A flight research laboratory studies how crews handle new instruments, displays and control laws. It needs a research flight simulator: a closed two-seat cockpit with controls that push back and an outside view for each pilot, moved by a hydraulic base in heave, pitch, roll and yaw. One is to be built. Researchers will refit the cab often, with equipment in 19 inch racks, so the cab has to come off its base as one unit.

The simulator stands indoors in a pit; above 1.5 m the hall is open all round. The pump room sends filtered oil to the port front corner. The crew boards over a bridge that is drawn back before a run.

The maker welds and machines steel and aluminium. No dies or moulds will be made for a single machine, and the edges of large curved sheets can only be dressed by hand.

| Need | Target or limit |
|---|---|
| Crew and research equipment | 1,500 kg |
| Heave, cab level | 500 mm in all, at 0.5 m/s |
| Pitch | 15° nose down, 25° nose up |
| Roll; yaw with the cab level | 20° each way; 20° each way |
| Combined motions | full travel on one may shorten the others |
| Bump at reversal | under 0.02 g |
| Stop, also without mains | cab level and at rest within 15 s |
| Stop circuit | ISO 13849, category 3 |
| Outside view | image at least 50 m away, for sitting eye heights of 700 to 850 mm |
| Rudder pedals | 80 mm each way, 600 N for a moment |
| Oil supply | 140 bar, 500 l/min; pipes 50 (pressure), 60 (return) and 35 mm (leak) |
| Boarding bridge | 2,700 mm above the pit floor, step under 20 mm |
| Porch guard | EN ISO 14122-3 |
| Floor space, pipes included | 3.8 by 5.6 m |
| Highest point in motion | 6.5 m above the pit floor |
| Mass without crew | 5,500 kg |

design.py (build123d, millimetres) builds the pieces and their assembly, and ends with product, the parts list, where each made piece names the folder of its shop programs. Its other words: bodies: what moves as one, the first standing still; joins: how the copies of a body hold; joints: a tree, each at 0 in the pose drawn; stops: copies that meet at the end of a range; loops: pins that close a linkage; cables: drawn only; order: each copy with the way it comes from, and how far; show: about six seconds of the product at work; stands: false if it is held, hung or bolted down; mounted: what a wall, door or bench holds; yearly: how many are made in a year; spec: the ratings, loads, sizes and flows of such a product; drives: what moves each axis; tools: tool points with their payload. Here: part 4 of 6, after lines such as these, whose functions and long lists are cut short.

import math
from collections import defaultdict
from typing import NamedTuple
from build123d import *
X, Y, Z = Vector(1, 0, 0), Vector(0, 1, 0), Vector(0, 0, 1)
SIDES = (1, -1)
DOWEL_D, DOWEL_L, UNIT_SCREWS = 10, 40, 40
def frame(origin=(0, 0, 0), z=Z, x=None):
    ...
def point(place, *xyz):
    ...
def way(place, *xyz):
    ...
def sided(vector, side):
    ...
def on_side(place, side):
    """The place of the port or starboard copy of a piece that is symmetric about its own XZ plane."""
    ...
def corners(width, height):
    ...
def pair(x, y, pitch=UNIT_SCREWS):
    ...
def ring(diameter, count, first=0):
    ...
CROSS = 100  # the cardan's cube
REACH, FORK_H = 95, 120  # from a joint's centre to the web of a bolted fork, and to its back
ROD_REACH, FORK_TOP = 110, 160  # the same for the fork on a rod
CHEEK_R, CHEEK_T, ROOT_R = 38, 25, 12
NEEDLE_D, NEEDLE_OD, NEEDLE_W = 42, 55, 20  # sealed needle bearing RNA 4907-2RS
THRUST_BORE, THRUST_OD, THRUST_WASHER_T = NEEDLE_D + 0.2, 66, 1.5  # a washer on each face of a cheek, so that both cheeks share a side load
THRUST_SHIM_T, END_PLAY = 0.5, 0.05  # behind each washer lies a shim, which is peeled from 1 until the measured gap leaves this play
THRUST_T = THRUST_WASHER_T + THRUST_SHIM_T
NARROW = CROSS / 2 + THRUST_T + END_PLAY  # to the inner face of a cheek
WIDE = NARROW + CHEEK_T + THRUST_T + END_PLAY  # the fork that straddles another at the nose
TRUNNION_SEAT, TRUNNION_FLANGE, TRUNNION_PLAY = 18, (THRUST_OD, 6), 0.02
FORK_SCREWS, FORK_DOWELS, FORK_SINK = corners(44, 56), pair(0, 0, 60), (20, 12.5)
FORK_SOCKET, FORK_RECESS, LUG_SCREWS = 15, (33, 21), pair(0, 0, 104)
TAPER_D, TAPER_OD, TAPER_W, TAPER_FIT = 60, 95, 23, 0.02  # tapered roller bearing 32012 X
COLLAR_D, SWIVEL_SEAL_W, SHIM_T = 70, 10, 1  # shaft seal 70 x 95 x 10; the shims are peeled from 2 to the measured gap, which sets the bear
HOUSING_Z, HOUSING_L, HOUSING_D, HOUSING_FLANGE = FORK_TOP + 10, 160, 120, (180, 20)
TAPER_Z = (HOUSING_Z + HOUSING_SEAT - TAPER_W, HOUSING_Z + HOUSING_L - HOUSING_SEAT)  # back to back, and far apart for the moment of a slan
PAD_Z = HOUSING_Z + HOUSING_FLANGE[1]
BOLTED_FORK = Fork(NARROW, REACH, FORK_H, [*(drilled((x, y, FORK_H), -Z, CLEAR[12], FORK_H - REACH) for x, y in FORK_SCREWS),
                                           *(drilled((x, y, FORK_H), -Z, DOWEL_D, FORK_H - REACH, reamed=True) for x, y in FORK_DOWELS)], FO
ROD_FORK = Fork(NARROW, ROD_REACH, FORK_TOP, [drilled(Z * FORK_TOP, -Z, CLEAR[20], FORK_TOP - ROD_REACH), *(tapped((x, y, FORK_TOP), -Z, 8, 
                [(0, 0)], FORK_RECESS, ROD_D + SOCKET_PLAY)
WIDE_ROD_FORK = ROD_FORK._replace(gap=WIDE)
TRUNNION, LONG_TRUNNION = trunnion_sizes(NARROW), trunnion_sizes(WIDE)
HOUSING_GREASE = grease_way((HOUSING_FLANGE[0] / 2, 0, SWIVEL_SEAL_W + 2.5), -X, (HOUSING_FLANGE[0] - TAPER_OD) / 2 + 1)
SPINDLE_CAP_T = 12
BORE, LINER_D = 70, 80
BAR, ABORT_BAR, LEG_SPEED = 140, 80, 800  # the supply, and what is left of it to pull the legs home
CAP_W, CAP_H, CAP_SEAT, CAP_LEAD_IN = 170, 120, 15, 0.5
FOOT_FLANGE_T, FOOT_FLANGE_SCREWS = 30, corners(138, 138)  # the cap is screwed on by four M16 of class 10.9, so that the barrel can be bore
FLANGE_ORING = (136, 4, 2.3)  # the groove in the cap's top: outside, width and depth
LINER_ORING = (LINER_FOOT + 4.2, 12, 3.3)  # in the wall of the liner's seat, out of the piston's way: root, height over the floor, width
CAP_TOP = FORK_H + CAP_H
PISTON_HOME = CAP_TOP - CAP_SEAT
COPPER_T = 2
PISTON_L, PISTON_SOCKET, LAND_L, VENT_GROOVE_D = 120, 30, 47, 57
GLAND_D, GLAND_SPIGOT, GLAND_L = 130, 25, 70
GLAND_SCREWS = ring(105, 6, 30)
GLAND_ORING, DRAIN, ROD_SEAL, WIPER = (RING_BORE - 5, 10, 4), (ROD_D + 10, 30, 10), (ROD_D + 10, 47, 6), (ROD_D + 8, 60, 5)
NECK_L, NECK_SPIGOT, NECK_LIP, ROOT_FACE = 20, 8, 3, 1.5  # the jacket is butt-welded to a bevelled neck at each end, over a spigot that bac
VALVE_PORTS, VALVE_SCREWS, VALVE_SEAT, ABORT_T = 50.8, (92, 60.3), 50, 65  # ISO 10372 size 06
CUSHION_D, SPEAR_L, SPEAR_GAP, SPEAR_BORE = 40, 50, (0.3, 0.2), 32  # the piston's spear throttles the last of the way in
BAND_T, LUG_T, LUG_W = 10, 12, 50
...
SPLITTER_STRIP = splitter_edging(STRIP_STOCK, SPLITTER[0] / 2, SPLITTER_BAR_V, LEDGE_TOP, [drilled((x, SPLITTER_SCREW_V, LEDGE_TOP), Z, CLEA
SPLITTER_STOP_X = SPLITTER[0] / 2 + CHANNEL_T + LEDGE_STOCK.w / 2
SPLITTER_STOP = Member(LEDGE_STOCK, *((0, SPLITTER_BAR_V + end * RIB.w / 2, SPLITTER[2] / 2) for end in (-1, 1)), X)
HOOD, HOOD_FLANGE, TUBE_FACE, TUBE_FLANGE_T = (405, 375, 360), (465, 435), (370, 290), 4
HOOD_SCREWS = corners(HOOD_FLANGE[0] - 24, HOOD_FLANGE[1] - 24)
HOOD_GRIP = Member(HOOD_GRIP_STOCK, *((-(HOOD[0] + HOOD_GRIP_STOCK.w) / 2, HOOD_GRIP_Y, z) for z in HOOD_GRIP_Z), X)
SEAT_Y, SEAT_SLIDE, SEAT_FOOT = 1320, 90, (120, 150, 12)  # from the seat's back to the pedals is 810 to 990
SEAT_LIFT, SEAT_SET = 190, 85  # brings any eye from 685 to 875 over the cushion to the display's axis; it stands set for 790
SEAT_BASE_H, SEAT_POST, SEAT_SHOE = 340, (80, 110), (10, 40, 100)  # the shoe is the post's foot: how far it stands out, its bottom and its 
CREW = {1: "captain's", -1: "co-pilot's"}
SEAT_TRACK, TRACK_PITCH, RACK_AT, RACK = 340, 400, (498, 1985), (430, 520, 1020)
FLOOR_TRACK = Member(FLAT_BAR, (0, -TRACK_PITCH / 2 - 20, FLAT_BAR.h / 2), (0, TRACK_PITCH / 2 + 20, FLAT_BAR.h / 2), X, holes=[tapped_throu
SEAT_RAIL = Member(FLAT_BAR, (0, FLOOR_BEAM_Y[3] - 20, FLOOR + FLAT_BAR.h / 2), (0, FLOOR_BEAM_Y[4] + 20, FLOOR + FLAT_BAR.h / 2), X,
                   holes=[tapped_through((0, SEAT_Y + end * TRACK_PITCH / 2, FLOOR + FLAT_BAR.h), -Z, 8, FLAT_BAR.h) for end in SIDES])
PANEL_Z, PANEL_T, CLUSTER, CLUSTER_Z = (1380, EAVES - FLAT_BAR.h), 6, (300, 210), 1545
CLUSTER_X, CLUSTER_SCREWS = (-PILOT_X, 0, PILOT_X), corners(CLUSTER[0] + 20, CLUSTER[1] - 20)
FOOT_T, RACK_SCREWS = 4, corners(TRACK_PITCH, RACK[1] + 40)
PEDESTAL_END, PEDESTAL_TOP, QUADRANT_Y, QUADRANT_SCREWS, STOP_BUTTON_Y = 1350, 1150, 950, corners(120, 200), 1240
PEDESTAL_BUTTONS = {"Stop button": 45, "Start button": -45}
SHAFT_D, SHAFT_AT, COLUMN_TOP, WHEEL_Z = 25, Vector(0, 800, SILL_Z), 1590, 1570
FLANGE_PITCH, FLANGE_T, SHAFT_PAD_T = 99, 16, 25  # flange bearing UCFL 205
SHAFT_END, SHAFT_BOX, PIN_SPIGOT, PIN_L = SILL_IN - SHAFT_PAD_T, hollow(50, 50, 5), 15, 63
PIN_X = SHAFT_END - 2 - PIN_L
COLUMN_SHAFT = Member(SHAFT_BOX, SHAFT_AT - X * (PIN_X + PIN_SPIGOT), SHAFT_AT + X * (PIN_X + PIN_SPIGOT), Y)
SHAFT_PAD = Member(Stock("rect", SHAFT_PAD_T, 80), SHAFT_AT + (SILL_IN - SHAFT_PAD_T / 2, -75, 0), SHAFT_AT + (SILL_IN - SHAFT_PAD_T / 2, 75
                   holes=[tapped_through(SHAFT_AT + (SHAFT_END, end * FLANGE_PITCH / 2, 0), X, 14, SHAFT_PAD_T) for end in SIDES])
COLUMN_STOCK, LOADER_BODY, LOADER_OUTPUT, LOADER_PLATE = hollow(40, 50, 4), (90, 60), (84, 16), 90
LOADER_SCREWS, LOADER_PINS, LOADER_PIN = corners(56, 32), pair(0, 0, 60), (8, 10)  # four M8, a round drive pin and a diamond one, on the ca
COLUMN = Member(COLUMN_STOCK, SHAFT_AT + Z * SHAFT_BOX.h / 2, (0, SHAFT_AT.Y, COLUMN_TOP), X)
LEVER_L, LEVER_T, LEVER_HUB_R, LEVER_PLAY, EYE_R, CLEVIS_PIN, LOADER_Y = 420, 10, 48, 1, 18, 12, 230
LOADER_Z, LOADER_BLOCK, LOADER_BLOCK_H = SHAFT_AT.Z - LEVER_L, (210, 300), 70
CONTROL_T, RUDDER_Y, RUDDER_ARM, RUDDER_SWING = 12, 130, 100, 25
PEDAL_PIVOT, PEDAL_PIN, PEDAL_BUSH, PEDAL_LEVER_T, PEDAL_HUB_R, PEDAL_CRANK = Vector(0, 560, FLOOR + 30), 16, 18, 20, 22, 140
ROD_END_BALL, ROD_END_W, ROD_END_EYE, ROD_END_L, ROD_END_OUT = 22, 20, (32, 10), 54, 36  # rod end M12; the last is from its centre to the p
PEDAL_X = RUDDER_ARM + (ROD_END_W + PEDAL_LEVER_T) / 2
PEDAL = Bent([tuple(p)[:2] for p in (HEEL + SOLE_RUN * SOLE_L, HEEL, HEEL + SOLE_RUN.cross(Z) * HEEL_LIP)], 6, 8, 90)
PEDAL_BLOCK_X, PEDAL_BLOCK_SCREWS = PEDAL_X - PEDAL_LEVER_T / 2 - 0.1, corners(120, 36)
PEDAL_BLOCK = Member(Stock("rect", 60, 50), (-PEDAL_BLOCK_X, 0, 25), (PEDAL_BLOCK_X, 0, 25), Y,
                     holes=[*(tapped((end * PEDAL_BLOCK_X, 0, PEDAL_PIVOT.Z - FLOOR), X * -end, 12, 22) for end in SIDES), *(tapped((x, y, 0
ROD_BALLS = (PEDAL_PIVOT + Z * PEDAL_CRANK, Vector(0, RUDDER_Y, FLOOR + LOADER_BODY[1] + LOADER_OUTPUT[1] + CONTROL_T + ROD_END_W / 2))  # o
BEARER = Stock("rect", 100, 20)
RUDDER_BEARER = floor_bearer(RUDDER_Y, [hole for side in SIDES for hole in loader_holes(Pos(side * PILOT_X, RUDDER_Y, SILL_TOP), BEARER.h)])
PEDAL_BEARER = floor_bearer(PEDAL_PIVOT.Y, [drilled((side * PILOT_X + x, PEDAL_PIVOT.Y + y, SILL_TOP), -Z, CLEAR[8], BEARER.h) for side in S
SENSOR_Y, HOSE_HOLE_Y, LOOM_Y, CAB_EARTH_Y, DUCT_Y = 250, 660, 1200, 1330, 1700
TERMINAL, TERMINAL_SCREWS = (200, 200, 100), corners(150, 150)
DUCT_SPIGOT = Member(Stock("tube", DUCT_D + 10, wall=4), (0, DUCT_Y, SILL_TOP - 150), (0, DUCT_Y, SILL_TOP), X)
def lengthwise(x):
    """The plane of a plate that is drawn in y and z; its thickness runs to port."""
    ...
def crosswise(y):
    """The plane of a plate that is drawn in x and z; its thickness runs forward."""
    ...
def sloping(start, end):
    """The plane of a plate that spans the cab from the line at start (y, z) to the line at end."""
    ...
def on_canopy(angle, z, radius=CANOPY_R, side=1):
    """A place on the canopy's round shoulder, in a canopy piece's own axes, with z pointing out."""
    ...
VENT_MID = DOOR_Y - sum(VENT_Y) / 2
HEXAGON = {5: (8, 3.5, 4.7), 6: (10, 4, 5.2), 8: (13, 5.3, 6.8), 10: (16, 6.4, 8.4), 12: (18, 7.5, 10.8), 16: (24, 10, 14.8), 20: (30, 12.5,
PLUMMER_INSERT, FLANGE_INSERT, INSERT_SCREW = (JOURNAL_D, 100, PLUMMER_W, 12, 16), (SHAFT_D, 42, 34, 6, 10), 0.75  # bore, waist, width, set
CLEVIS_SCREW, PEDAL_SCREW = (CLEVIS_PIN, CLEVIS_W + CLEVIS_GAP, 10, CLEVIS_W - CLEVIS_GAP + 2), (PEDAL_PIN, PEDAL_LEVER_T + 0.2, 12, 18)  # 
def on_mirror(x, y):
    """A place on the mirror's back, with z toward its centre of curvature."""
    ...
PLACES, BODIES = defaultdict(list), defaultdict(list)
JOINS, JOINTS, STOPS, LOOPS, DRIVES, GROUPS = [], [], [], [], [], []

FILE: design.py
class Job:
    """One assembly or sub-assembly. Places and directions are given in its own frame."""

    def __init__(self, name, body, place=Location()):
        self.name, self.body, self.place, self.steps = name, body, place, []

    def copy(self, piece, place, body=None):
        PLACES[piece].append(self.place * place)
        name = f"{piece}-{len(PLACES[piece])}"
        BODIES[body or self.body].append(name)
        return name

    def step(self, names, come, travel):
        """come is the way that it comes from, or a list of moves from its place outward."""
        if isinstance(come, list):
            self.steps.append({"put": names, "path": [way(self.place, move) for move in come]})
        else:
            self.steps.append({"put": names, "from": way(self.place, Vector(come).normalized()), "travel": travel})

    def put(self, piece, place, come=Z, travel=300, body=None, **joins):
        name = self.copy(piece, place, body)
        self.step([name], come, travel)
        for kind, others in joins.items():
            JOINS.extend([name, other, kind] for other in ([others] if isinstance(others, str) else others))
        return name

    def weld(self, piece, place, to, come=Z, side=1, travel=300):
        """Welds on the port copy of a piece, or the starboard one."""
        return self.put(piece, on_side(place, side), sided(come, side), travel, weld=to)

    def fasten(self, piece, places, travel=130, body=None, then=()):
        """Screws, nuts or rivets that all go in the same way, along their own axes; then is their way out from there."""
        names = [self.copy(piece, place, body) for place in places]
        self.step(names, [way(places[0], Z) * travel, *then] if then else way(places[0], Z), travel)
        return names

    def lock(self, screw, place, into, travel=130, body=None):
        """A screw that is set with thread-locking adhesive."""
        self.put(screw, place, way(place, Z), travel, body, glue=into)

    def unit(self, fixed, moving, come, travel=300, between=()):
        """The two parts of a bought unit, and any that lie between them, each as (piece, place, body)."""
        names = [self.copy(*part) for part in (fixed, *between, moving)]
        self.step(names, come, travel)
        return names

    def fit(self, job, come=Z, travel=400):
        GROUPS.append({"group": job.name, "steps": job.steps})
        self.step(["@" + job.name], come, travel)


def hinge(name, on, moves, at, axis, **more):
    JOINTS.append({"name": name, "type": "hinge", "on": on, "moves": moves, "at": at, "axis": axis, **more})


def close_loop(first, second, at, axis, half_span):
    """A fork's two cheeks each close the loop on their trunnion."""
    LOOPS.extend({"between": [first, second], "at": at + axis * (side * half_span), "axis": axis} for side in SIDES)


def fork_frame(centre, toward_root, pin):
    return frame(centre, toward_root, Vector(pin).cross(toward_root))


def fit_needles(job, name, fork, sizes):
    for side in SIDES:
        job.put("Needle bearing", fork * frame(Y * side * (sizes.gap + (CHEEK_T - NEEDLE_W) / 2), Y * side), way(fork, Y * side), 60, press=name)
    job.fasten("Grease nipple", [fork * frame(hole.at, -hole.along) for hole in sizes.grease_ways], 30)


def bolt_fork(job, piece, fork, seat):
    """Dowel, diamond pin, fork and screws on a pad, a cap or a spindle, and then the fork's bearings."""
    for pin, (x, y) in zip(("Dowel", "Diamond pin"), FORK_DOWELS):
        job.put(pin, fork * Pos(x, y, FORK_H - DOWEL_L / 2), way(fork, -Z), 60, press=seat)
    name = job.put(piece, fork, way(fork, -Z), 100)
    job.fasten("Screw M12x30", [fork * frame((x, y, REACH + FORK_SINK[1]), -Z) for x, y in FORK_SCREWS], 200)
    fit_needles(job, name, fork, BOLTED_FORK)


def pin_fork(job, cross, fork, body, free, straddled=False):
    """Shims, thrust washers, trunnions and screws, which pin a fork to the cross. The inner shims and washers slide in from the side free."""
    come = way(fork, X) * (1 if way(fork, X).dot(free) > 0 else -1)
    piece, screw, sizes = ("Long trunnion", "Screw M16x90", LONG_TRUNNION) if straddled else ("Trunnion", "Screw M16x60", TRUNNION)
    for side in SIDES:
        axis = fork * frame(z=Y * side, x=X)
        for gap in (NARROW, WIDE)[: 1 + straddled]:
            job.put("Thrust shim", axis * Pos(Z=gap - END_PLAY - THRUST_T), come, 100, body)
            job.put("Thrust washer", axis * Pos(Z=gap - END_PLAY - THRUST_WASHER_T), come, 100, body)
        outer = axis * Pos(Z=gap + CHEEK_T + END_PLAY)
        job.put("Thrust washer", outer, way(axis, Z), 30, body)
        job.put("Thrust shim", outer * Pos(Z=THRUST_WASHER_T), way(axis, Z), 30, body)
        job.put(piece, axis * Pos(Z=CROSS / 2 - TRUNNION_SEAT), way(axis, Z), 100, body)
        job.lock(screw, axis * Pos(Z=CROSS / 2 - TRUNNION_SEAT + sizes.bore[1][1]), cross, body=body)


def build_rod_fork(name, body, place, sizes, lug):
    """place is that of the joint's centre, with the barrel's axes."""
    job, fork = Job(name, body, place), fork_frame((0, 0, 0), -Z, Y)
    fit_needles(job, job.put("Rod fork" if sizes is ROD_FORK else "Wide rod fork", fork), fork, sizes)
    job.put(lug, Pos(Z=-FORK_TOP - LUG_T), -Z, 60)
    job.fasten("Screw M8x25", [frame((x, y, -FORK_TOP - LUG_T), -Z) for x, y in LUG_SCREWS], 60)
    return job


def weld_barrel(name, leg, barrel):
    """Once it is welded, both its ends and the guide bracket are faced and bored in line."""
    job = Job(f"{name} weldment", f"{name} barrel", barrel)
    jacket = job.put(f"{leg.name} jacket", leg.jacket.place, weld=job.put(f"{leg.name} foot flange", Pos(Z=CAP_TOP)))
    for z in leg.bands:
        job.put(f"{leg.name} band", Pos(Z=z), travel=leg.ring_z - z + 50, weld=jacket)
    head = job.put(f"{leg.name} head ring", Pos(Z=leg.ring_z - NECK_SPIGOT), weld=jacket)
    if leg is REAR:
        job.put("Guide bush", Pos(0, GUIDE_Y, GUIDE_Z), travel=60, press=job.put("Guide bracket", Pos(0, GUIDE_Y, GUIDE_Z), Y, 100, weld=head))
    return job

def build_cylinder(name, leg, barrel, length, fork):
    body, rod_body, guided = f"{name} barrel", f"{name} rod", leg is REAR
    job = Job(f"{name} cylinder", body, barrel)
    cap = job.put(f"{leg.name} cap", Pos(Z=FORK_H))
    job.put("Liner O-ring", Pos(Z=PISTON_HOME + LINER_ORING[1] + LINER_ORING[2] / 2), travel=40)
    job.put("Flange O-ring", Pos(Z=CAP_TOP - FLANGE_ORING[2] / 2), travel=40)
    job.fit(weld_barrel(name, leg, barrel), travel=60)
    for x, y in FOOT_FLANGE_SCREWS:
        job.fasten("Screw M16x55", [Pos(x, y, CAP_TOP + FOOT_FLANGE_T)], 60, then=[Vector(x, y)])
    bolt_fork(job, "Leg fork", Location(), cap)
    tube = job.put(f"{leg.name} liner", leg.liner.place, travel=leg.gland_z)
    ram = Job(f"{name} ram", rod_body, barrel * Pos(Z=PISTON_HOME + length - leg.shortest))
    piston = ram.put("Piston", Pos(Z=-SPEAR_L))
    for hole in PISTON.holes:
        ram.put("Check valve", frame(hole.at - Z * SPEAR_L + hole.along * 0.5, hole.along), -hole.along, 70, press=piston)
    rod = ram.put(f"{leg.name} rod", Pos(Z=PISTON_L - PISTON_SOCKET))
    ram.put("Copper washer", frame(z=-Z), -Z, 80)
    ram.lock("Screw M20x120", frame(Z * -COPPER_T, -Z), rod, 200)
    job.fit(ram, travel=leg.gland_z)
    if leg is FRONT:
        sleeve = Job(f"{name} sleeve", body, barrel)
        sleeve.put("Stop tube", Pos(Z=leg.stop_z), -Z, 60, press=sleeve.put("Rod sleeve", Pos(Z=leg.sleeve_z)))
        job.fit(sleeve, travel=length)
    else:
        job.put("Rod sleeve", Pos(Z=leg.sleeve_z), travel=length)

    gland = Job(f"{name} gland", body, barrel * Pos(Z=leg.gland_z))
    gland.put("Gland", Location())
    gland.put("Gland O-ring", Pos(Z=GLAND_ORING[1] + GLAND_ORING[2] / 2), -Z, 40)
    gland.put("Rod seal", Pos(Z=ROD_SEAL[1] + 0.1), travel=60)
    gland.put("Wiper", Pos(Z=WIPER[1] + 0.1), travel=40)
    gland.fasten("Drain elbow", [frame((-DRAIN_FACE, 0, DRAIN_Z), -X, -Z)])
    job.fit(gland, travel=length - leg.gland_z)
    job.fasten("Screw M10x65", [Pos(x, y, leg.gland_z + GLAND_L) for x, y in GLAND_SCREWS])

    valves = frame((-CAP_W / 2, 0, FORK_H + CAP_MID), -X, Z)
    job.put("Abort valve", valves, -X)
    job.put("Servo valve", valves * Pos(Z=ABORT_T), -X)
    job.fasten("Screw M10x130", [valves * Pos(x, y, ABORT_T + VALVE_SEAT) for x, y in corners(*VALVE_SCREWS)], 200)
    for hole in CAP_PORTS:
        job.fasten("Hose elbow", [frame(hole.at + Z * FORK_H, -hole.along, -X)])
    job.fasten("Pressure sensor", [frame(hole.at + Z * FORK_H, Y, X) for hole in SENSOR_PORTS])
    lug_z = length - FORK_TOP - LUG_T
    job.unit((f"{leg.name} transducer", Pos(leg.offset, 0, TRANSDUCER_Z)), (f"{leg.name} feeler", Pos(leg.offset, 0, lug_z - leg.coupling[1]), rod_body), Z, length)
    job.fasten("Set screw M6x10", [frame((leg.offset + leg.transducer / 2 + 10, 0, z + BAND_T / 2), X) for z in leg.bands])
    job.put(f"{leg.name} coupling", Pos(leg.offset, 0, lug_z), travel=60, body=rod_body)
    if guided:
        job.put("Guide rod", Pos(0, GUIDE_Y, lug_z - GUIDE_L), travel=GUIDE_L, body=rod_body)
    job.fit(build_rod_fork(f"{name} fork", rod_body, barrel * Pos(Z=length), fork, "Guide lug" if guided else "Feeler lug"))
    job.lock("Screw M20x50", Pos(Z=length - ROD_REACH - FORK_RECESS[1]), rod, 200, rod_body)
    job.fasten("Lock nut M10", [Pos(leg.offset, 0, lug_z + LUG_T)], body=rod_body)
    if guided:
        job.fasten("Screw M12x30", [Pos(0, GUIDE_Y, lug_z + LUG_T)], 60, rod_body)

    # No rod can turn in its bore: the shared cross keeps the front ones from it, and the guide rod the rear ones
    JOINTS.append({"name": f"{name} leg", "type": "slide", "on": body, "moves": rod_body, "at": point(barrel, Z * leg.sleeve_z), "axis": way(barrel, Z),
                   "range": [leg.shortest - length, leg.shortest + leg.stroke - length]})
    per_bar = math.pi * BORE**2 / 40  # rated with a third of the supply across the valve, peak at the supply or the relief valve; the pull is 21 kN at most
    DRIVES.append({"joint": f"{name} leg", "by": [tube, piston], "rated": round(per_bar * BAR * 2 / 3, -3), "peak": round(per_bar * min(BAR, leg.relief), -3), "speed": LEG_SPEED})
    return job


def build_swivel(name, centre, lower_pin):
    """A cross in a fork that turns about the cab's upright axis; the housing is screwed into the platform."""
    up = way(CAB, Z)
    pin = up.cross(lower_pin).normalized()
    upright = frame(centre, up, way(CAB, X))
    fork = fork_frame(centre, up, pin)
    body = f"{name} swivel"
    job = Job(body, body)
    housing = job.put("Swivel housing", upright * Pos(Z=HOUSING_Z), body="cab")
    (lower_cup, lower_cone), (upper_cup, _) = (
        job.unit(("Swivel bearing cup", upright * Pos(Z=z), "cab"), ("Swivel bearing cone", upright * Pos(Z=z)), up * end, 60) for z, end in zip(TAPER_Z, (-1, 1)))
    job.put("Swivel seal", upright * Pos(Z=HOUSING_Z), -up, 40, "cab", press=housing)
    job.fasten("Grease nipple", [upright * Pos(Z=HOUSING_Z) * frame(HOUSING_GREASE.at, X)], 30, "cab")
    yoke = Job(f"{name} swivel fork", body, fork)
    spindle = yoke.put("Spindle", Pos(Z=FORK_H))
    bolt_fork(yoke, "Swivel fork", Location(), spindle)
    job.fit(yoke, -up)
    JOINS.extend([*both, "press"] for both in ((lower_cup, housing), (upper_cup, housing), (spindle, lower_cone)))
    top = upright * Pos(Z=TAPER_Z[1] + TAPER_W)
    job.put("Shims", top * Pos(Z=-SHIM_T), up, 60)
    job.put("Spindle cap", top, up, 60)
    job.lock("Screw M20x40", top * Pos(Z=SPINDLE_CAP_T), spindle)
    job.put("Swivel seal", upright * Pos(Z=HOUSING_Z + HOUSING_L) * Rot(X=180), up, 60, "cab", press=housing)
    cross = job.put("Cross", frame(centre, lower_pin.cross(pin), lower_pin), -up, 150, f"{name} cross")
    pin_fork(job, cross, fork, f"{name} cross", lower_pin)
    return job, cross, pin


def build_base():
    job = Job("base", "base")
    soles = {side: [job.put("Sole plate", Pos(side * RAIL_X, y, 0)) for y in SOLE_Y] for side in SIDES}
    rails = {side: job.weld("Side rail", SIDE_RAIL.place, soles[side], side=side) for side in SIDES}
    beams = [job.weld("Cross beam", Pos(Y=y) * CROSS_BEAM.place, rails.values()) for y in CROSS_BEAM_Y]
    struts = [job.weld("Bridge strut", Pos(side * STRUT_X, BRIDGE_Y, 0) * BRIDGE_STRUT.place, beams[0]) for side in SIDES]
    bridge = job.weld("Bridge", BRIDGE.place, struts, Y)
    legs, pads = [], []
    for side in SIDES:
        job.weld("Bridge strut", Pos(STRUT_X, BRIDGE_Y, 0) * Rot(Z=180) * BRIDGE_STRUT.place, [beams[1], bridge], Y + Z, side)
        job.weld("Beam lid", frame((BRIDGE_X, BRIDGE_Y, BRIDGE_Z), X, Y), bridge, X, side)
        for y, out in ((RAIL_FRONT, -Y), (RAIL_REAR, Y)):
            job.weld("Beam lid", frame((RAIL_X, y, BEAM_Z), out, X), rails[side], out, side)
        for foot, under in ((FRONT_FOOT, rails[side]), (REAR_FOOT, bridge)):
            fork = fork_frame(sided(foot, side), -Z, X)
            pads.append((fork, job.put("Fork pad", fork * Pos(Z=FORK_H), weld=under)))
        legs.append(job.weld("Trestle leg", TRESTLE_LEG.place, rails[side], side=side))
        raker = job.weld("Raker", RAKER.place, rails[side], side=side)
        job.put("Head plate", Pos(side * TRESTLE_X, HEAD_PLATE_Y, TRESTLE_TOP), weld=[legs[-1], raker])
    job.weld("Trestle beam", TRESTLE_BEAM.place, legs, Y)
    tie = job.weld("Trestle tie", TRESTLE_TIE.place, legs, Y)
    for side in SIDES:
        job.weld("Trestle brace", TRESTLE_BRACE.place, [beams[2], tie], Y, side)
    job.weld("Manifold pad", Pos(MANIFOLD_AT - Z * MANIFOLD_PAD[2]), beams[0])
    job.weld("Accumulator post", ACCUMULATOR_POST.place, beams[0])
    job.weld("Pipe rest", PIPE_REST.place, rails[1])
    posts = [job.weld("Cooler post", Pos(X=COOLER_AT.X + side * 150) * COOLER_POST.place, beams[1]) for side in SIDES]
    job.weld("Cooler shelf", Pos(COOLER_AT - Z * COOLER_SHELF[2]), posts)
    bottom = job.weld("Box bottom", Pos(BOX_AT - Z * LID_T), beams[0])
    tray = job.weld("Box tray", Pos(BOX_AT), bottom)
    job.weld("Box top", Pos(BOX_AT + Z * BOX_H), tray)
    anchors = [anchor for side in SIDES for end in SIDES
               for anchor in job.fasten("Floor anchor", [Pos(side * RAIL_X + end * ANCHOR_PITCH / 2, y, 0) for y in SOLE_Y], 60, then=[X * (end * 400), Z * 2500])]
    for fork, pad in pads:
        bolt_fork(job, "Base fork", fork, pad)
    return job, tray, soles[1] + soles[-1] + anchors


def screw_from_behind(job, piece, place, wall, screw, come=None, screws=pair(0, 0), then=()):
    name = job.put(piece, place, come or way(place, Z), 150)
    job.fasten(screw, [place * frame((x, y, -wall), -Z) for x, y in screws], 70, then=then)
    return name


def fit_oil_supply(job):
    at, top = Pos(MANIFOLD_AT), Pos(MANIFOLD_AT + Z * MANIFOLD[2])
    job.put("Manifold", at)
    job.fasten("Screw M12x140", [top * Pos(X=end * MANIFOLD_SCREW_X) for end in SIDES], 160)
    for along in (Y, -Y, X):
        job.fasten("Hose nipple", [at * frame(hole.at, -along, Z) for hole in MANIFOLD_PORTS if hole.along == along], 60)
    mouths = {main.y: at * frame((MANIFOLD[0] / 2, main.y, main.z), X, Z) for main in GALLERIES.values()}
    job.put("Stop valve", mouths[PRESSURE.y], X, 60)
    for name, main, between, screw in (("Return", RETURN, 0, "Screw M12x45"), ("Pressure", PRESSURE, STOP_VALVE_L, "Screw M12x160")):
        line, seat = Job(f"{name.lower()} main", "base"), mouths[main.y] * Pos(Z=between)
        line.put(f"{name} flange", seat, -X, 40, weld=line.put(f"{name} pipe", Pos(Z=MANIFOLD_AT.Z + main.z)))
        job.fit(line, [X * 5, Z * 80])
        job.fasten(screw, [seat * Pos(x, y, SAE_T) for x, y in main.screws], between + 50)
    collector = screw_from_behind(job, "Leak collector", at * Pos(COLLECTOR_X, LEAK.y), MANIFOLD_PAD[2], "Screw M6x40")
    job.put("Leak pipe", Pos(Z=MANIFOLD_AT.Z + LEAK.z), [X * (UNION_SOCKET + 5), Z * 80], crimp=collector)  # a union nut drives a cutting ring into the pipe
    job.fasten("Return accumulator", [top * Pos(DAMPER_X, RETURN.y)])
    job.put("Safety block", top * Pos(X=ACCUMULATOR_X))
    block_top = top * Pos(ACCUMULATOR_X, 0, SAFETY_BLOCK[2])
    job.fasten("Screw M10x100", [block_top * Pos(x, y) for x, y in SAFETY_SCREWS])
    job.fasten("Accumulator", [block_top])
    screw_from_behind(job, "Accumulator strap", frame(STRAP_AT, X, Y), STEADY.w, "Screw M6x60", [Z * 500])
    job.put("Air conditioner", Pos(COOLER_AT))
    job.fasten("Screw M12x30", [frame(COOLER_AT + (x, y, -COOLER_SHELF[2]), -Z) for x, y in corners(*COOLER_SCREWS)])


BOX_BACK = Pos(BOX_AT) * crosswise(BOX_D / 2)


def fit_earth_stud(job, place, wall, then=()):
    """The wall is left bare round it."""
    job.fasten("Screw M6x16", [place * frame(Z * -wall, -Z)], 70)
    job.fasten("Lock nut M6", [place], 40, then=then)


def fit_servo_box(job, tray):
    posts = [job.copy("Standoff", BOX_BACK * Pos(x + u, z + v)) for x, z in BOARD_AT for u, v in BOARD_HOLES]
    job.step(posts, Y, 30)
    JOINS.extend([post, tray, "press"] for post in posts)
    for x, z in BOARD_AT:
        job.put("Servo board", BOX_BACK * Pos(x, z, STANDOFF), -Y, 150)
    job.fasten("Screw M3x6", [BOX_BACK * Pos(x + u, z + v, STANDOFF + BOARD[2]) for x, z in BOARD_AT for u, v in BOARD_HOLES])
    for piece, at in (("Power supply", SUPPLY_AT), ("Stop relay", RELAY_AT), ("Circuit breaker", BREAKER_AT)):
        screw_from_behind(job, piece, BOX_BACK * Pos(*at, BOX_T), BOX_T, "Screw M6x12")
    fit_earth_stud(job, BOX_BACK * Pos(*EARTH_AT, BOX_T), BOX_T)
    job.fasten("Cable gland", [Pos(BOX_AT + (x, y, BOX_H + LID_T)) for x, y in CABLE_GLANDS])
    screw_from_behind(job, "Stop button", frame(BOX_AT + (-BOX_W / 2, 0, BOX_BUTTON_Z), -X, -Y), BOX_T, "Screw M6x12")
    loom = Pos(BOX_AT + (LOOM_X, 0, BOX_H + LID_T))
    job.put("Loom gland", loom)
    job.fasten("Screw M6x12", [loom * Pos(x, y, LOOM_GLAND[1]) for x, y in LOOM_GLAND_SCREWS])
    cover = Pos(BOX_AT) * crosswise(-BOX_D / 2)
    job.put("Box cover", cover, -Y)
    job.fasten("Screw M3x6", [cover * Pos(x, z, SKIN) for x, z in BOX_SCREWS])


def lock_insert(job, place, bore, waist, width, screw, length):
    job.fasten(f"Set screw M{screw}x{length}", [place * frame((bore / 2 + length, 0, width - INSERT_SCREW * screw), X)])


def build_arm():
    job = Job("swing arm", "swing arm")
    knee = job.put("Knee", KNEE.place)
    nose = job.weld("Arm nose", ARM_NOSE.place, knee, -Y)
    job.weld("Beam lid", ARM_NOSE.place * Pos(Z=ARM_NOSE.length), nose, -Y)
    beams = [job.weld("Arm beam", ARM_BEAM.place, knee, Y, side) for side in SIDES]
    tube = job.weld("Torque tube", TORQUE_TUBE.place, beams, ARM_RUN)
    for side in SIDES:
        job.weld("Knee lid", frame((KNEE_X, KNEE_Y, KNEE_Z), X, Y), knee, X, side)
        job.weld("Arm brace", ARM_BRACE.place, [knee, nose], side=side)
        end = frame(HINGE + X * TORQUE_X, X, ARM_RUN)
        job.weld("Stub axle", end, job.weld("Axle plate", end, tube, X, side), X, side)
    fork = fork_frame(TAIL_JOINT, -Z, X)
    bolt_fork(job, "Base fork", fork, job.put("Fork pad", fork * Pos(Z=FORK_H), weld=nose))
    for side in SIDES:
        seat = on_side(frame(HINGE + X * (TORQUE_X + STUB_SHOULDER), X, Z), side)
        job.unit(("Plummer block", seat, "base"), ("Plummer insert", seat), X * side, 150)
        lock_insert(job, seat, *PLUMMER_INSERT)
    return job


def mount_places():
    return [Pos(side * x, y + face * (GIRDER.w + MOUNT[1]) / 2, DECK) for x, y, face in MOUNTS for side in SIDES]


PLATFORM_JOINTS = (NOSE_JOINT, REAR_JOINT, sided(REAR_JOINT, -1), TAIL)


def build_platform():
    job = Job("platform", "cab", CAB)
    mid = job.put("Mid girder", MID_GIRDER.place)
    posts = {side: job.weld("Side post", SIDE_POST.place, mid, side=side) for side in SIDES}
    front = job.weld("Front girder", FRONT_GIRDER.place, [job.weld("Side girder", SIDE_GIRDER.place, posts[side], side=side) for side in SIDES])
    noses = {side: job.weld("Nose girder", NOSE_GIRDER.place, front, side=side) for side in SIDES}
    nose_post = job.weld("Nose post", NOSE_POST.place, noses.values())
    quarters = {side: job.weld("Quarter girder", QUARTER_GIRDER.place, posts[side], side=side) for side in SIDES}
    rear = job.weld("Rear girder", REAR_GIRDER.place, quarters.values())
    tail_post = job.weld("Tail post", TAIL_POST.place, job.weld("Tail girder", TAIL_GIRDER.place, rear))
    for side in SIDES:
        job.weld("Tail brace", TAIL_BRACE.place, [rear, tail_post], side=side)
        job.weld("Girder lid", frame((FRONT_GIRDER_X, FRONT_GIRDER_Y, GIRDER_Z), X, Y), front, X, side)
        corner = job.weld("Corner post", CORNER_POST.place, [rear, quarters[side]], side=side)
        job.weld("Girder lid", frame(CORNER_POST.place.position, -Z, Y), corner, -Z, side)
        job.weld("Girder lid", CORNER_POST.place * Pos(Z=CORNER_POST.length), corner, Z, side)
    for joint, post in zip(PLATFORM_JOINTS, (nose_post, posts[1], posts[-1], tail_post)):
        job.put("Joint pad", Pos(joint + Z * PAD_Z), -Z, weld=post)
    lugs = [job.put("Mount lug", place * Pos(Z=-MOUNT_LUG_T), weld=girder) for place, girder in zip(mount_places(), (front, front, mid, mid, rear, rear))]
    sides = [job.put("Basket side", lengthwise(side * (BASKET_X - BASKET_T / 2) - BASKET_T / 2), -Z, weld=[front, noses[side]]) for side in SIDES]
    floor = job.put("Basket floor", Pos(Y=sum(BASKET_Y) / 2), -Z, weld=sides)
    job.put("Loader lug", lengthwise(-LEVER_T / 2) * Pos(LOADER_Y, LOADER_Z), -Y, weld=floor)
    for place, lug in zip(mount_places()[-2:], lugs[-2:]):  # their holes are reamed through lug and block together, at a trial fit of the cab
        job.put("Dowel", place * Pos(MOUNT_HOLE_X[1], 0, -DOWEL_L / 2), travel=60, press=lug)
    return job


def weld_floor_frame(job):
    beams = [job.put("Floor beam", Pos(Y=FLOOR_BEAM_Y[0]) * FLOOR_BEAM.place)]
    sills = {side: job.weld("Cab sill", CAB_SILL.place, beams, X, side) for side in SIDES}
    beams += [job.weld("Floor beam", Pos(Y=y) * FLOOR_BEAM.place, sills.values()) for y in FLOOR_BEAM_Y[1:]]
    for k, place in enumerate(mount_places()):
        job.put("Mount block", place * MOUNT_BLOCK.place, -Z, weld=beams[k // 2])
    head = job.weld("Nose beam", NOSE_BEAM.place, sills.values())
    struts = [job.weld(piece, member.place, head, -Z, side) for side in SIDES for piece, member in (("Inner strut", INNER_STRUT), ("Outer strut", OUTER_STRUT))]
    job.weld("Strut bar", STRUT_BAR.place, struts, -Z)
    for side in SIDES:
        job.weld("Shaft pad", SHAFT_PAD.place, sills[side], -X, side)
    job.weld("Rudder bearer", RUDDER_BEARER.place, sills.values())
    job.weld("Pedal bearer", PEDAL_BEARER.place, sills.values())
    floor = job.put("Cab floor", Pos(Z=SILL_TOP), weld=[*sills.values(), *beams, head])
    job.weld("Duct spigot", DUCT_SPIGOT.place, floor, -Z)
    stop = job.weld("Door stop", DOOR_STOP.place, floor)
    STOPS.extend({"joint": leaf.name.lower(), "at": DOOR_SWING, "between": [f"{leaf.skin}-1", stop]} for leaf in (DOOR, PORCH_GATE))
    job.put("Pedestal", crosswise(PEDESTAL_END), weld=floor)
    for side in SIDES:
        for end in SIDES:
            job.weld("Seat rail", Pos(X=PILOT_X + end * SEAT_TRACK / 2) * SEAT_RAIL.place, floor, side=side)
            job.weld("Floor track", Pos(RACK_AT[0], RACK_AT[1] + end * (RACK[1] / 2 + 20), FLOOR) * Rot(Z=90) * FLOOR_TRACK.place, floor, side=side)
    return floor, sills, beams[-1]


def weld_porch(job, last_beam, sills):
    posts = {side: job.weld("Gate post", GATE_POST.place, sills[side], X, side) for side in SIDES}
    bearers = [job.weld("Porch bearer", PORCH_BEARER.place, posts[side], Y, side) for side in SIDES]
    plate = job.put("Porch plate", Pos(Z=PORCH_TOP - FLOOR_T), weld=[last_beam, *bearers, job.weld("Porch beam", PORCH_BEAM.place, bearers)])
    guards = {1: job.put("Gate hinge post", GATE_HINGE_POST.place, weld=plate), -1: job.put("Gate latch post", GATE_LATCH_POST.place, weld=plate)}
    for side in SIDES:
        job.weld("Gate lid", GATE_POST.place * Pos(Z=GATE_POST.length), posts[side], Z, side)
        job.weld("Grab pole", GRAB_POLE.place, posts[side], -X, side)
        job.weld("Post lug", POST_LUG.place, posts[side], Y, side)
        job.weld("Guard lid", GATE_HINGE_POST.place * Pos(Z=GATE_HINGE_POST.length), guards[side], Z, side)
        job.weld("Toe board", TOE_BOARD.place, [posts[side], guards[side], plate], X + Y, side)
        for z in GUARD_RAIL_Z:
            job.weld("Guard rail", Pos(Z=z) * GUARD_RAIL.place, [posts[side], guards[side]], X + Y, side)
        stanchion = job.weld("Stanchion", STANCHION.place, plate, side=side)
        job.weld("Handrail", HANDRAIL.place, [posts[side], stanchion], X, side)

def weld_walls(job, floor, sills):
    walls = {1: job.put("Port wall", lengthwise(INSIDE_X), X, weld=sills[1]), -1: job.put("Starboard wall", lengthwise(-WALL_X), -X, weld=sills[-1])}
    ribs = {side: [job.weld("Wall rib", Pos(Y=y) * WALL_RIB.place, walls[side], Z, side, 1200) for y in RIB_Y] + [job.weld("Peg rib", PEG_RIB.place, walls[side], Z, side, 1200)] for side in SIDES}
    job.put("Instrument panel", crosswise(PANEL_Y + PANEL_T), travel=600, weld=[ribs[side][1] for side in SIDES])
    for side in SIDES:
        job.weld("Top rail", TOP_RAIL.place, [walls[side], *ribs[side]], side=side)
        job.weld("Peg plate", frame((WALL_X, *PEG_AT), X, Y), walls[side], X, side)
        for y in WALL_CLEAT_Y:
            job.weld("Wall cleat", Pos(Y=y) * WALL_CLEAT.place, walls[side], X, side)
        blister = job.put("Blister", Pos(Z=BLISTER_Z) if side > 0 else Pos(0, sum(BLISTER_Y), BLISTER_Z) * Rot(Z=180), X * side, weld=walls[side])
        for z in (BLISTER_Z - SKIN, BLISTER_Z + BLISTER.width):
            job.put("Blister lid", Pos(Z=z) if side > 0 else Pos(0, sum(BLISTER_Y), z) * Rot(Z=180), X * side, weld=[blister, walls[side]])
    bulkhead = job.put("Bulkhead", crosswise(DOOR_Y), travel=1200, weld=[floor, *walls.values(), *(ribs[side][3] for side in SIDES)])
    job.put("Door post", DOOR_POST.place, travel=2200, weld=bulkhead)
    job.put("Latch post", LATCH_POST.place, travel=2200, weld=bulkhead)
    rail = job.put("Nose rail", NOSE_RAIL.place)
    job.put("Lower nose", sloping(*NOSE[:2]), -Y, weld=walls.values())
    upper = job.put("Upper nose", sloping(*NOSE[1:]), -Y, weld=walls.values())
    job.put("Nose top", Pos(0, NOSE[2][0], EAVES - SKIN), weld=[*walls.values(), upper, rail])
    return walls


def weld_truss(job, side, wall, sill):
    def weld(piece, place, to):
        return job.weld(piece, place, to, X, side)

    front, rear = (weld("Truss pad", Pos(WALL_X, y, TRUSS_FOOT - TRUSS_PAD[2]), [sill, wall]) for y in TRUSS_PAD_Y)
    ties = [weld("Chord tie", Pos(Y=y) * CHORD_TIE.place, wall) for y in CHORD_TIE_Y]
    chord = weld("Chord", CHORD.place, ties)
    weld("Truss post", TRUSS_POST.place, [front, chord])
    weld("Truss raker", TRUSS_RAKER.place, [rear, chord])
    diagonal = weld("Truss diagonal", TRUSS_DIAGONAL.place, [rear, chord])
    weld("Lower counter", LOWER_COUNTER.place, [front, diagonal])
    weld("Upper counter", UPPER_COUNTER.place, [diagonal, chord])


def fit_handle(job, place, wall, then=()):
    job.put("Handle", place, way(place, Z), 100)
    job.fasten("Screw M5x10", [place * frame((x, y, -wall), -Z) for x, y in pair(0, 0, HANDLE_PITCH)], 40, then=then)


def fit_outside(job):
    for x in NOSE_HANDLE_X:
        for side in SIDES:
            fit_handle(job, sloping(*NOSE[1:]) * Pos(side * x, NOSE_HANDLE_UP, SKIN), SKIN, [Y * 500, Z * 500])
    for y, z in BLOWERS:
        shelf = frame((WALL_X, y - SHELF.width / 2, z), Y, -X)
        job.put("Grommet", frame((INSIDE_X, y + BLOWER_LEAD[0], z + BLOWER_LEAD[1]), X), X, 50)
        job.put("Blower shelf", shelf, X)
        job.fasten("Rivet 4x5", [shelf * frame((-PLATE_T, down, along), -X) for down, along in SHELF_RIVETS], 30)
        job.put("Blower", Pos(WALL_X + BLOWER_OUT, y, z), X)
        job.fasten("Screw M6x12", [frame((WALL_X + BLOWER_OUT + u, y + v, z - PLATE_T), -Z) for u, v in BLOWER_SCREWS], 60)
    (y0, z0), (y1, z1) = STAY_ENDS
    for side in SIDES:
        job.put("Step peg", on_side(frame((WALL_X, *PEG_AT), X, Y), side), X * side)
        job.fasten("Screw M10x50", [on_side(frame((INSIDE_X - RIB.w, *PEG_AT), -X, Y), side)])
        job.put("Stay", on_side(frame((WALL_X, y0, z0), X, Vector(0, y1 - y0, z1 - z0)), side), X * side)
        job.fasten("Screw M8x40", [on_side(frame((WALL_X + STAY_BOSS, *end), X, Y), side) for end in STAY_ENDS])
        job.fasten("Lock nut M8", [on_side(frame((INSIDE_X, *end), -X, Y), side) for end in STAY_ENDS], 40)


def fit_rotary_loader(job, name, place, wall, screw, on, swing, come, then=()):
    names = job.unit(("Rotary loader", place, on), ("Rotary loader output", place, name), come, 150)
    job.fasten(screw, [place * frame((x, y, -wall), -Z) for x, y in LOADER_SCREWS], 60, on, then)
    hinge(name, on, name, point(job.place * place, Z * LOADER_BODY[1]), way(job.place * place, Z), range=[-swing, swing])
    DRIVES.append({"joint": name, "by": names, "rated": 100, "peak": 150, "speed": 120})
    return place * Pos(Z=LOADER_BODY[1] + LOADER_OUTPUT[1])


def build_push_rod(name, at, lever, bar, inboard):
    """at is where its plane lies. Its balls belong to the lever and the bar, on which they are clamped."""
    job, run = Job(name, name, CAB * Pos(at)), (ROD_BALLS[1] - ROD_BALLS[0]).normalized()
    job.put("Push rod", frame(ROD_BALLS[0] + run * ROD_END_OUT, run, X))
    for ball, body, toward, eye, pin in zip(ROD_BALLS, (lever, bar), (run, -run), (inboard, run.cross(X)), (inboard, Z)):
        end = Job(f"{name} end on {body}", name, job.place)
        end.unit(("Rod end", frame(ball, eye, toward)), ("Rod end ball", frame(ball, pin), body), toward)
        end.fasten("Nut M12", [frame(ball + toward * (ROD_END_OUT - HEXAGON[12][2]), toward, X)], 50)
        job.fit(end, -toward, 50)
    JOINTS.append({"name": name, "type": "ball", "on": lever, "moves": name, "at": point(job.place, ROD_BALLS[0]), "axis": way(CAB, X),
                   "range": {"tilt": [-10, 10], "lean": [-10, 10], "turn": [-30, 30]}})
    LOOPS.append({"type": "ball", "between": [name, bar], "at": point(job.place, ROD_BALLS[1]), "axis": way(CAB, Z)})
    return job


def fit_pedals(job, side, who):
    """Block, levers and rods are built aside, and set down on the floor and the rudder bar."""
    middle, bar, past_nose = X * (side * PILOT_X), f"{who} rudder", [Z * 60, Y * 110, Z * 1300]
    output = fit_rotary_loader(job, bar, Pos(middle + (0, RUDDER_Y, FLOOR)), FLOOR_T + BEARER.h, "Screw M8x35", "cab", RUDDER_SWING, past_nose)
    job.put("Rudder bar", output, past_nose, body=bar)
    job.fasten("Screw M8x25", [output * Pos(x, y, CONTROL_T) for x, y in LOADER_SCREWS], 60, bar, past_nose[1:])
    pedals, foot = Job(f"{who} pedals", "cab", CAB), Pos(middle + (0, PEDAL_PIVOT.Y, FLOOR))
    pedals.put("Pedal block", foot * PEDAL_BLOCK.place)
    for end, hand in zip(SIDES, ("left", "right")):
        body, out, pivot = f"{who} {hand} pedal", X * end, middle + X * (end * PEDAL_X) + PEDAL_PIVOT
        lever, upright = Job(body, body, CAB), frame(pivot, X, Y)
        plate = lever.put("Pedal lever", upright * Pos(Z=-PEDAL_LEVER_T / 2))
        lever.put("Pedal", upright * Pos(Z=-PEDAL.width / 2), Y, weld=plate)
        lever.put("Pedal bush", upright * Pos(Z=-PEDAL_LEVER_T / 2), X, 40, press=plate)
        lever.fit(build_push_rod(f"{who} {hand} push rod", middle + out * RUDDER_ARM, body, bar, -out), -out, 100)
        lever.fasten("Screw M10x35", [frame(middle + out * (RUDDER_ARM - ROD_END_W / 2) + ROD_BALLS[0], -out)], 60)
        pedals.fit(lever, out, 100)
        pedals.fasten("Pedal screw", [frame(pivot + out * (PEDAL_SCREW[1] + PEDAL_BLOCK_X - PEDAL_X), out)], 60)
        hinge(body, "cab", body, point(CAB, pivot), way(CAB, X))
    job.fit(pedals, [Z * 60, Y * 500, Z * 1300])
    job.fasten("Screw M8x40", [foot * frame((x, y, -FLOOR_T - BEARER.h), -Z) for x, y in PEDAL_BLOCK_SCREWS], 60)
    job.fasten("Screw M10x30", [Pos(middle + X * (end * RUDDER_ARM) + ROD_BALLS[1] + Z * ROD_END_W / 2) for end in SIDES], 60, bar, past_nose[1:])


def fit_controls(job):
    for side, who in CREW.items():
        fit_pedals(job, side, who)
    columns = Job("columns", "columns", CAB)
    shaft = columns.put("Column shaft", COLUMN_SHAFT.place)
    columns.put("Column lever", lengthwise(-LEVER_T / 2) * Pos(SHAFT_AT.Y, SHAFT_AT.Z), X, SHAFT_END + 50, weld=shaft)
    plates = {side: frame((side * PILOT_X, SHAFT_AT.Y + COLUMN_STOCK.h / 2, WHEEL_Z), Y, -X) for side in SIDES}
    for side in SIDES:
        columns.put("Loader plate", plates[side], Y, 100, weld=columns.put("Column", Pos(X=side * PILOT_X) * COLUMN.place, weld=shaft))
        columns.weld("Shaft pin", frame(SHAFT_AT + X * PIN_X, X, Y), shaft, X, side)
    seats = [on_side(frame(SHAFT_AT + X * SHAFT_END, -X, Y), side) for side in SIDES]
    for side, seat in zip(SIDES, seats):
        columns.unit(("Flange bearing", seat, "cab"), ("Flange bearing insert", seat * Pos(Z=2)), X * side, 80)
        lock_insert(columns, seat * Pos(Z=2), *FLANGE_INSERT)
    job.fit(columns, -Z, 1300)
    for seat in seats:
        job.fasten("Screw M14x40", [seat * Pos(end * FLANGE_PITCH / 2, 0, FLANGE_T) for end in SIDES], 60)
    hinge("columns", "cab", "columns", point(CAB, SHAFT_AT), way(CAB, X))
    for side, who in CREW.items():
        wheel = fit_rotary_loader(job, f"{who} wheel", plates[side] * Pos(Z=CONTROL_T), CONTROL_T, "Screw M8x25", "columns", 60, Y, [Z * 600])
        job.put("Control wheel", wheel, Y, 100, f"{who} wheel")
        job.fasten("Screw M8x25", [wheel * Pos(x, y, CONTROL_T) for x, y in LOADER_SCREWS], 60, f"{who} wheel")


def fit_cockpit(job):
    face = frame((0, PANEL_Y + PANEL_T, 0), Y, -X)
    for x in CLUSTER_X:
        job.put("Instruments", face * Pos(x, CLUSTER_Z), [Y * 200, Z * 600])
    job.fasten("Screw M4x10", [face * Pos(x + u, CLUSTER_Z + v, 4) for x in CLUSTER_X for u, v in CLUSTER_SCREWS], 200, then=[Z * 600])
    for button, x in PEDESTAL_BUTTONS.items():
        screw_from_behind(job, button, Pos(x, STOP_BUTTON_Y, PEDESTAL_TOP), PLATE_T, "Screw M6x12", then=[Y * 300, Z * 900])
    screw_from_behind(job, "Stop button", frame((PORCH_BUTTON_AT[0], DOOR_Y, PORCH_BUTTON_AT[1]), Y, -X), PLATE_T, "Screw M6x12")
    screw_from_behind(job, "Accelerometer", Pos(0, SENSOR_Y, FLOOR), FLOOR_T, "Screw M6x16", [Z * 1300])
    screw_from_behind(job, "Throttle quadrant", Pos(0, QUADRANT_Y, PEDESTAL_TOP), PLATE_T, "Screw M6x16", [Z * 800], QUADRANT_SCREWS, [Y * 600, Z * 900])
    screw_from_behind(job, "Terminal box", Pos(0, LOOM_Y, FLOOR), FLOOR_T, "Screw M6x16", [Z * 20, Y * 300, Z * 1300], TERMINAL_SCREWS)
    fit_earth_stud(job, Pos(0, CAB_EARTH_Y, FLOOR), FLOOR_T, [Y * 100, Z * 1300])
    fit_controls(job)
    for side, who in CREW.items():
        rack, seat = on_side(Pos(*RACK_AT, FLOOR + FLAT_BAR.h), side), Pos(side * PILOT_X, SEAT_Y, FLOOR + FLAT_BAR.h)
        job.put("Rack", rack, [Z * 2, Y * -40, Z * 1200])
        job.fasten("Screw M8x16", [rack * Pos(x, y, FOOT_T) for x, y in RACK_SCREWS], 1150)
        track, base, pan = job.unit(("Seat track", seat), ("Seat", seat * Pos(Z=SEAT_SET), f"{who} seat"), Z, 1200, [("Seat base", seat, f"{who} seat base")])
        for name, fixed, moving, z, axis, ends, parts in ((f"{who} seat", "cab", f"{who} seat base", SEAT_FOOT[2], Y, (-SEAT_SLIDE, SEAT_SLIDE), [track, base]),
                                                          (f"{who} seat height", f"{who} seat base", f"{who} seat", SEAT_BASE_H - 20, Z, (-SEAT_SET, SEAT_LIFT - SEAT_SET), [base, pan])):
            JOINTS.append({"name": name, "type": "slide", "on": fixed, "moves": moving, "at": point(CAB * seat, Z * z), "axis": way(CAB, axis), "range": ends, "holds_by": parts})
            STOPS.extend({"joint": name, "at": end, "between": parts} for end in ends)
        for end, aside in ((-1, Y * -100), (1, X * (-side * PILOT_X))):
            job.fasten("Screw M8x16", [seat * Pos(x * SEAT_TRACK / 2, end * TRACK_PITCH / 2, FOOT_T) for x in SIDES], 40, then=[aside, Z * 1200])


def fit_keeper(job, leaf, wall):
    place = leaf.place * frame((-DOOR_POST_X, leaf.y, leaf.latch_z), Y, -X)
    screw_from_behind(job, "Latch keeper", place, wall, "Screw M6x20", [X * -40, way(place, Z) * 100])


def hang_leaf(job, leaf, post_half, leaf_half):
    """A framed door on two hinges, with a latch that has a lever on each side."""
    body, face, place = leaf.name.lower(), leaf.y + PLATE_T, CAB * leaf.place
    door, pin = Job(body, body, place), Vector(HINGE_X, leaf.y + PIN_OUT, 0)
    skin = door.put(leaf.skin, crosswise(face))
    stiles = [door.put(f"{leaf.name} {piece} stile", member.place, -Y, weld=skin) for piece, member in (("hinge", leaf.hinge_stile), ("latch", leaf.latch_stile))]
    for z in leaf.rails:
        door.put("Door rail", Pos(0, leaf.y, z) * DOOR_RAIL.place, -Y, weld=[skin, *stiles])
    latch = frame((-STILE_X, face, leaf.latch_z), Y, -X)
    bolt = door.unit(("Latch case", latch), ("Latch lever", latch, f"{body} latch"), Y, 150)
    door.fasten("Screw M6x16", [latch * frame((x, y, -PLATE_T - BAR_40.wall), -Z) for x, y in LATCH_SCREWS], 70)
    handle = latch * frame(Z * (-LATCH_WALL - 1), -Z, -X)
    door.put("Latch handle", handle, -Y, 60, f"{body} latch")
    door.fasten("Set screw M6x10", [handle * frame((0, LATCH_SQUARE / 2 + 10, HANDLE_HUB / 2), Y)], 30, f"{body} latch")
    hinges = [door.unit((post_half, Pos(pin + Z * z), "cab"), (leaf_half, Pos(pin + Z * z)), Y, 50) for z in leaf.hinges]
    door.fasten("Screw M5x14", [frame((x, face + PLATE_T, z), Y) for x, z in leaf.hinge_screws(-1)], 30)
    door.fasten("Lock nut M5", [frame((x, leaf.y, z), -Y) for x, z in leaf.hinge_screws(-1)], 30)
    job.fit(door, [way(leaf.place, Y) * 200, Z * 2000])
    hinge(body, "cab", body, point(place, pin + Z * leaf.hinges[0]), way(place, -Z), range=[0, DOOR_SWING], after={f"{body} latch": LATCH_SWING}, holds_by=hinges[0])
    hinge(f"{body} latch", body, f"{body} latch", point(place * latch, Z * LATCH_CASE[2] / 2), way(place, Y), range=[0, LATCH_SWING], holds_by=bolt)
    STOPS.extend({"joint": f"{body} latch", "at": angle, "between": bolt} for angle in (0, LATCH_SWING))


def build_canopy():
    job = Job("canopy", "cab", CAB)
    rear = job.put("Rear canopy", crosswise(DOOR_Y))
    front = job.put("Front canopy", crosswise(CANOPY_SEAM), -Y, weld=rear)
    ribs = [job.put("Canopy rib", crosswise(y), -Z, 1100, weld=shells) for y, shells in ((CANOPY_SEAM + CANOPY_RIB_T / 2, [front, rear]), (BULKHEAD_Y - 4, rear))]
    for side in SIDES:
        job.weld("Canopy rail", CANOPY_RAIL.place, [front, rear, *ribs], -Z, side)
        job.weld("Canopy boss", CANOPY_BOSS.place, front, X, side)
    job.put("Windscreen", sloping(SCREEN_LINE[0], (SCREEN_LINE[1], CROWN)), weld=front)
    for side in SIDES:
        turn = side * (VENT_ANGLE - 90)
        grille = crosswise(DOOR_Y) * Pos(side * CANOPY_CENTRE[0], CANOPY_CENTRE[1], VENT_MID - GRILLE.width / 2) * Rot(Z=turn)
        job.put("Vent grille", grille, way(grille, Y), 60)
        for angle, along in GRILLE_RIVETS:
            job.fasten("Rivet 4x4", [crosswise(DOOR_Y) * on_canopy(VENT_ANGLE + angle, VENT_MID + along, GRILLE_R, side)], 30)
    return job


def build_hood(side):
    job = Job(f"hood {side}", "cab", CAB * Pos(side * PILOT_X, TUBE_Y, ROOF_Z + ROOF_T + TUBE_FLANGE_T))
    flange = job.put("Hood flange", Location())
    first = job.put("Hood half", Pos(Z=PLATE_T), weld=flange)
    second = job.put("Hood half", Pos(Z=PLATE_T) * Rot(Z=180), Y, weld=[flange, first])
    job.put("Hood lid", Pos(Z=PLATE_T + HOOD[2]), weld=[first, second])
    job.weld("Hood grip", HOOD_GRIP.place, second, -X, side)
    return job


SPLITTER_EDGES = (SPLITTER_PLANE, SPLITTER_PLANE * Rot(Z=180))  # upper and lower


def mirror_fixings(side):
    """For each of a mirror's points: its place on the glass, the head's face, and the ball's centre."""
    for x, y in MIRROR_POINTS:
        place = frame((side * PILOT_X, MIRROR_Y, SIGHT_Z), Y, -X) * on_mirror(x, y)
        yield place, place * Pos(Z=-BUSH_T), point(place, Z * (-BUSH_T - FIXING_THREAD - FIXING_BALL[1]))


def fit_optics(job, side):
    """The studs go in first, then the beamsplitter, and last the mirror."""
    arm_face, fixings = MIRROR_BEAM_Y + MIRROR_BEAM.stock.w / 2 + FLAT_BAR.h, list(mirror_fixings(side))
    for k, (_, head, ball) in enumerate(fixings):
        stud = Job(f"mirror stud {side} {k}", "cab", CAB)
        stud.unit(("Mirror head", head), ("Mirror stud", frame(ball, Y, X)), Y)
        stud.put("Nut M10", frame((ball.X, arm_face, ball.Z), Y, X), -Y, FIXING_STUD)
        job.fit(stud, [Y * 160, Z * 600] if ball.Z > SIGHT_Z else [Y * 65, Z * -300])
    across, normal = Pos(X=side * PILOT_X), way(SPLITTER_PLANE, Z)
    pane = Job(f"beamsplitter {side}", "cab", CAB * across)
    pane.put("Beamsplitter", SPLITTER_PLANE)
    for edge in SPLITTER_EDGES:
        pane.put("Splitter channel", edge, way(edge, Y), 30)
    job.fit(pane, [normal * 15, Z * 600])
    for edge in SPLITTER_EDGES:
        job.put("Splitter strip", across * edge * SPLITTER_STRIP.place, travel=600)
        job.fasten("Screw M5x12", [across * edge * Pos(x, SPLITTER_SCREW_V, LEDGE_TOP + STRIP_STOCK.h) for x in SPLITTER_SCREW_X], 20, then=[Z * 600])
    glass = Job(f"mirror {side}", "cab", CAB)
    glass.put("Mirror", frame((side * PILOT_X, MIRROR_Y, SIGHT_Z), Y, -X))
    for place, *_ in fixings:
        glass.put("Mirror bush", place, way(place, Z), 30)
    job.fit(glass, [Y * 15, Z * 50, Y * 50, Z * 600])
    for _, head, _ in fixings:
        job.fasten("Mirror cap", [head], 30, then=[Y * 45, Z * 600])


def build_display():
    job = Job("display", "cab", CAB)
    base = job.put("Display base", Pos(Z=EAVES))
    sides = [job.put("Display side", lengthwise(x), weld=base) for x in (DISPLAY_IN, -DISPLAY_X)]
    beam = job.weld("Mirror beam", MIRROR_BEAM.place, sides, travel=500)
    for side in SIDES:
        for *_, ball in mirror_fixings(side):
            place = frame((ball.X, MIRROR_BEAM_Y + (MIRROR_BEAM.stock.w + FLAT_BAR.h) / 2, ball.Z), Z if ball.Z < SIGHT_Z else -Z, X if ball.Z < SIGHT_Z else -X)
            job.put("Mirror arm", place * MIRROR_ARM.place, Y, 100, weld=beam)
    for edge in SPLITTER_EDGES:
        bar = job.put("Splitter bar", edge * SPLITTER_BAR.place, travel=600, weld=sides)
        for side in SIDES:
            job.put("Splitter ledge", Pos(X=side * PILOT_X) * edge * SPLITTER_LEDGE.place, travel=600, weld=bar)
            for end in SIDES:
                job.put("Splitter stop", Pos(X=side * PILOT_X + end * SPLITTER_STOP_X) * edge * SPLITTER_STOP.place, travel=600, weld=bar)
    for y in ROOF_RAIL_Y:
        job.weld("Roof rail", Pos(Y=y) * ROOF_RAIL.place, sides)
    job.put("Display front", sloping(*DISPLAY_FRONT), -Y, weld=[base, *sides])
    job.put("Display rear", sloping(*DISPLAY_REAR), Y, weld=[base, *sides])
    for side, wall in zip(SIDES, sides):
        job.weld("Seam strip", SEAM_STRIP.place, wall, X, side)
        job.weld("Display lug", DISPLAY_LUG.place, wall, X, side)
    for side in SIDES:
        slant = Vector(0, *ring(2, 1, SIDE_HANDLE_ANGLE)[0])
        fit_handle(job, on_side(frame((DISPLAY_X, *SIDE_HANDLE_AT), X, slant.cross(X)), side), PLATE_T)
    for side in SIDES:
        fit_optics(job, side)
    roof = Job("display roof", "cab", CAB)
    plate = roof.put("Display roof", Pos(Z=ROOF_Z))
    for side in SIDES:
        roof.weld("Lifting pad", LIFTING_PAD.place, plate, side=side)
    job.fit(roof)
    job.fasten("Screw M6x20", [Pos(x, y, ROOF_Z + ROOF_T) for x in ROOF_SCREW_X for y in ROOF_RAIL_Y])
    for side in SIDES:
        at = Pos(side * PILOT_X, TUBE_Y, ROOF_Z + ROOF_T)
        job.put("Picture tube", at)
        job.fit(build_hood(side))
        job.fasten("Screw M5x16", [at * Pos(x, y, TUBE_FLANGE_T + PLATE_T) for x, y in HOOD_SCREWS], 40)
    return job


def build_cab():
    job = Job("cab", "cab", CAB)
    floor, sills, last_beam = weld_floor_frame(job)
    walls = weld_walls(job, floor, sills)
    for side in SIDES:
        weld_truss(job, side, walls[side], sills[side])
    weld_porch(job, last_beam, sills)
    fit_outside(job)
    fit_cockpit(job)
    hang_leaf(job, DOOR, "Hinge post leaf", "Hinge door leaf")
    job.fasten("Screw M5x16", [frame((x, DOOR_Y + PLATE_T, z), Y) for x, z in DOOR.hinge_screws(1)], 80)
    job.put("Cable bush", frame((-DOOR_POST_X, BULKHEAD_Y - BAR_50.w, DOOR.keeper_z), Y, -X), -Y, 60, press="Latch post-1")
    fit_keeper(job, DOOR, PLATE_T + BAR_50.wall)
    job.fit(build_canopy(), travel=1100)
    for side in SIDES:
        job.fasten("Screw M8x20", [Pos(side * RIB_X, y, EAVES + CANOPY_FOOT.h) for y in CANOPY_SCREW_Y], 30, then=[X * (-side * RIB_X), Y * -2800])
    job.fit(build_display(), travel=1100)
    for side in SIDES:
        job.fasten("Screw M8x16", [frame((side * TRUSS_X, y, EAVES - BAR_50.wall), -Z) for y in DISPLAY_BOLT_Y], 70, then=[X * (side * 300)])
    hang_leaf(job, PORCH_GATE, "Spring hinge post leaf", "Spring hinge gate leaf")
    job.fasten("Screw M5x14", [frame((x, PORCH_GATE.y + SILL.wall, z), Y) for x, z in PORCH_GATE.hinge_screws(1)], 80)
    job.fasten("Lock nut M5", [frame((x, PORCH_GATE.y - PLATE_T, z), -Y) for x, z in PORCH_GATE.hinge_screws(1)], 30)
    fit_keeper(job, PORCH_GATE, SILL.wall)
    return job


LEGS = {  # size, side, foot, the joint under the platform, and that joint's name
    "front port": (FRONT, 1, FRONT_FOOT, NOSE_JOINT, "nose"),
    "front starboard": (FRONT, -1, sided(FRONT_FOOT, -1), NOSE_JOINT, "nose"),
    "rear port": (REAR, 1, REAR_FOOT, REAR_JOINT, "port"),
    "rear starboard": (REAR, -1, sided(REAR_FOOT, -1), sided(REAR_JOINT, -1), "starboard"),
}


def barrel_frame(name):
    """z runs up the leg, y along its trunnions, x outboard."""
    _, side, foot, top, _ = LEGS[name]
    axis = (point(CAB, top) - foot).normalized()
    return frame(foot, axis, (X - axis * axis.X) * side)


def leg_length(name, cab=CAB):
    return (point(cab, LEGS[name][3]) - LEGS[name][2]).length

def fit_legs(job):
    up = way(CAB, Z)
    for name, (leg, side, foot, top, joint) in LEGS.items():
        barrel = barrel_frame(name)
        pin = way(barrel, Y)
        cross = job.put("Cross", frame(foot, X.cross(pin), X), travel=150, body=f"{name} foot")
        pin_fork(job, cross, fork_frame(foot, -Z, X), f"{name} foot", Y)
        fork = WIDE_ROD_FORK if name == "front starboard" else ROD_FORK
        job.fit(build_cylinder(name, leg, barrel, leg_length(name), fork), [way(barrel, X * 20 + Z * 4) * 12] if fork is WIDE_ROD_FORK else way(barrel, Z), 200)
        pin_fork(job, cross, barrel, f"{name} foot", Z)
        hinge(f"{name} lean", "base", f"{name} foot", foot, X)
        hinge(f"{name} swing", f"{name} foot", f"{name} barrel", foot, pin)
        close_loop(f"{name} rod", f"{joint} cross", point(CAB, top), pin, fork.gap + CHEEK_T / 2)
    for name in ("front port", "rear port", "rear starboard"):
        barrel, (*_, top, joint) = barrel_frame(name), LEGS[name]
        centre, pin = point(CAB, top), way(barrel, Y)
        swivel, cross, upper_pin = build_swivel(joint, centre, pin)
        job.fit(swivel, up - pin * up.dot(pin), 250)
        pin_fork(job, cross, fork_frame(centre, way(barrel, -Z), pin), f"{joint} cross", X if joint == "nose" else -up, straddled=joint == "nose")
        hinge(f"{joint} turn", "cab", f"{joint} swivel", point(CAB, top + Z * (TAPER_Z[0] + TAPER_W / 2)), up)
        hinge(f"{joint} tilt", f"{joint} swivel", f"{joint} cross", centre, upper_pin)


LOADER_PLACE = CAB * frame((0, LOADER_Y, LOADER_Z), Y, X)
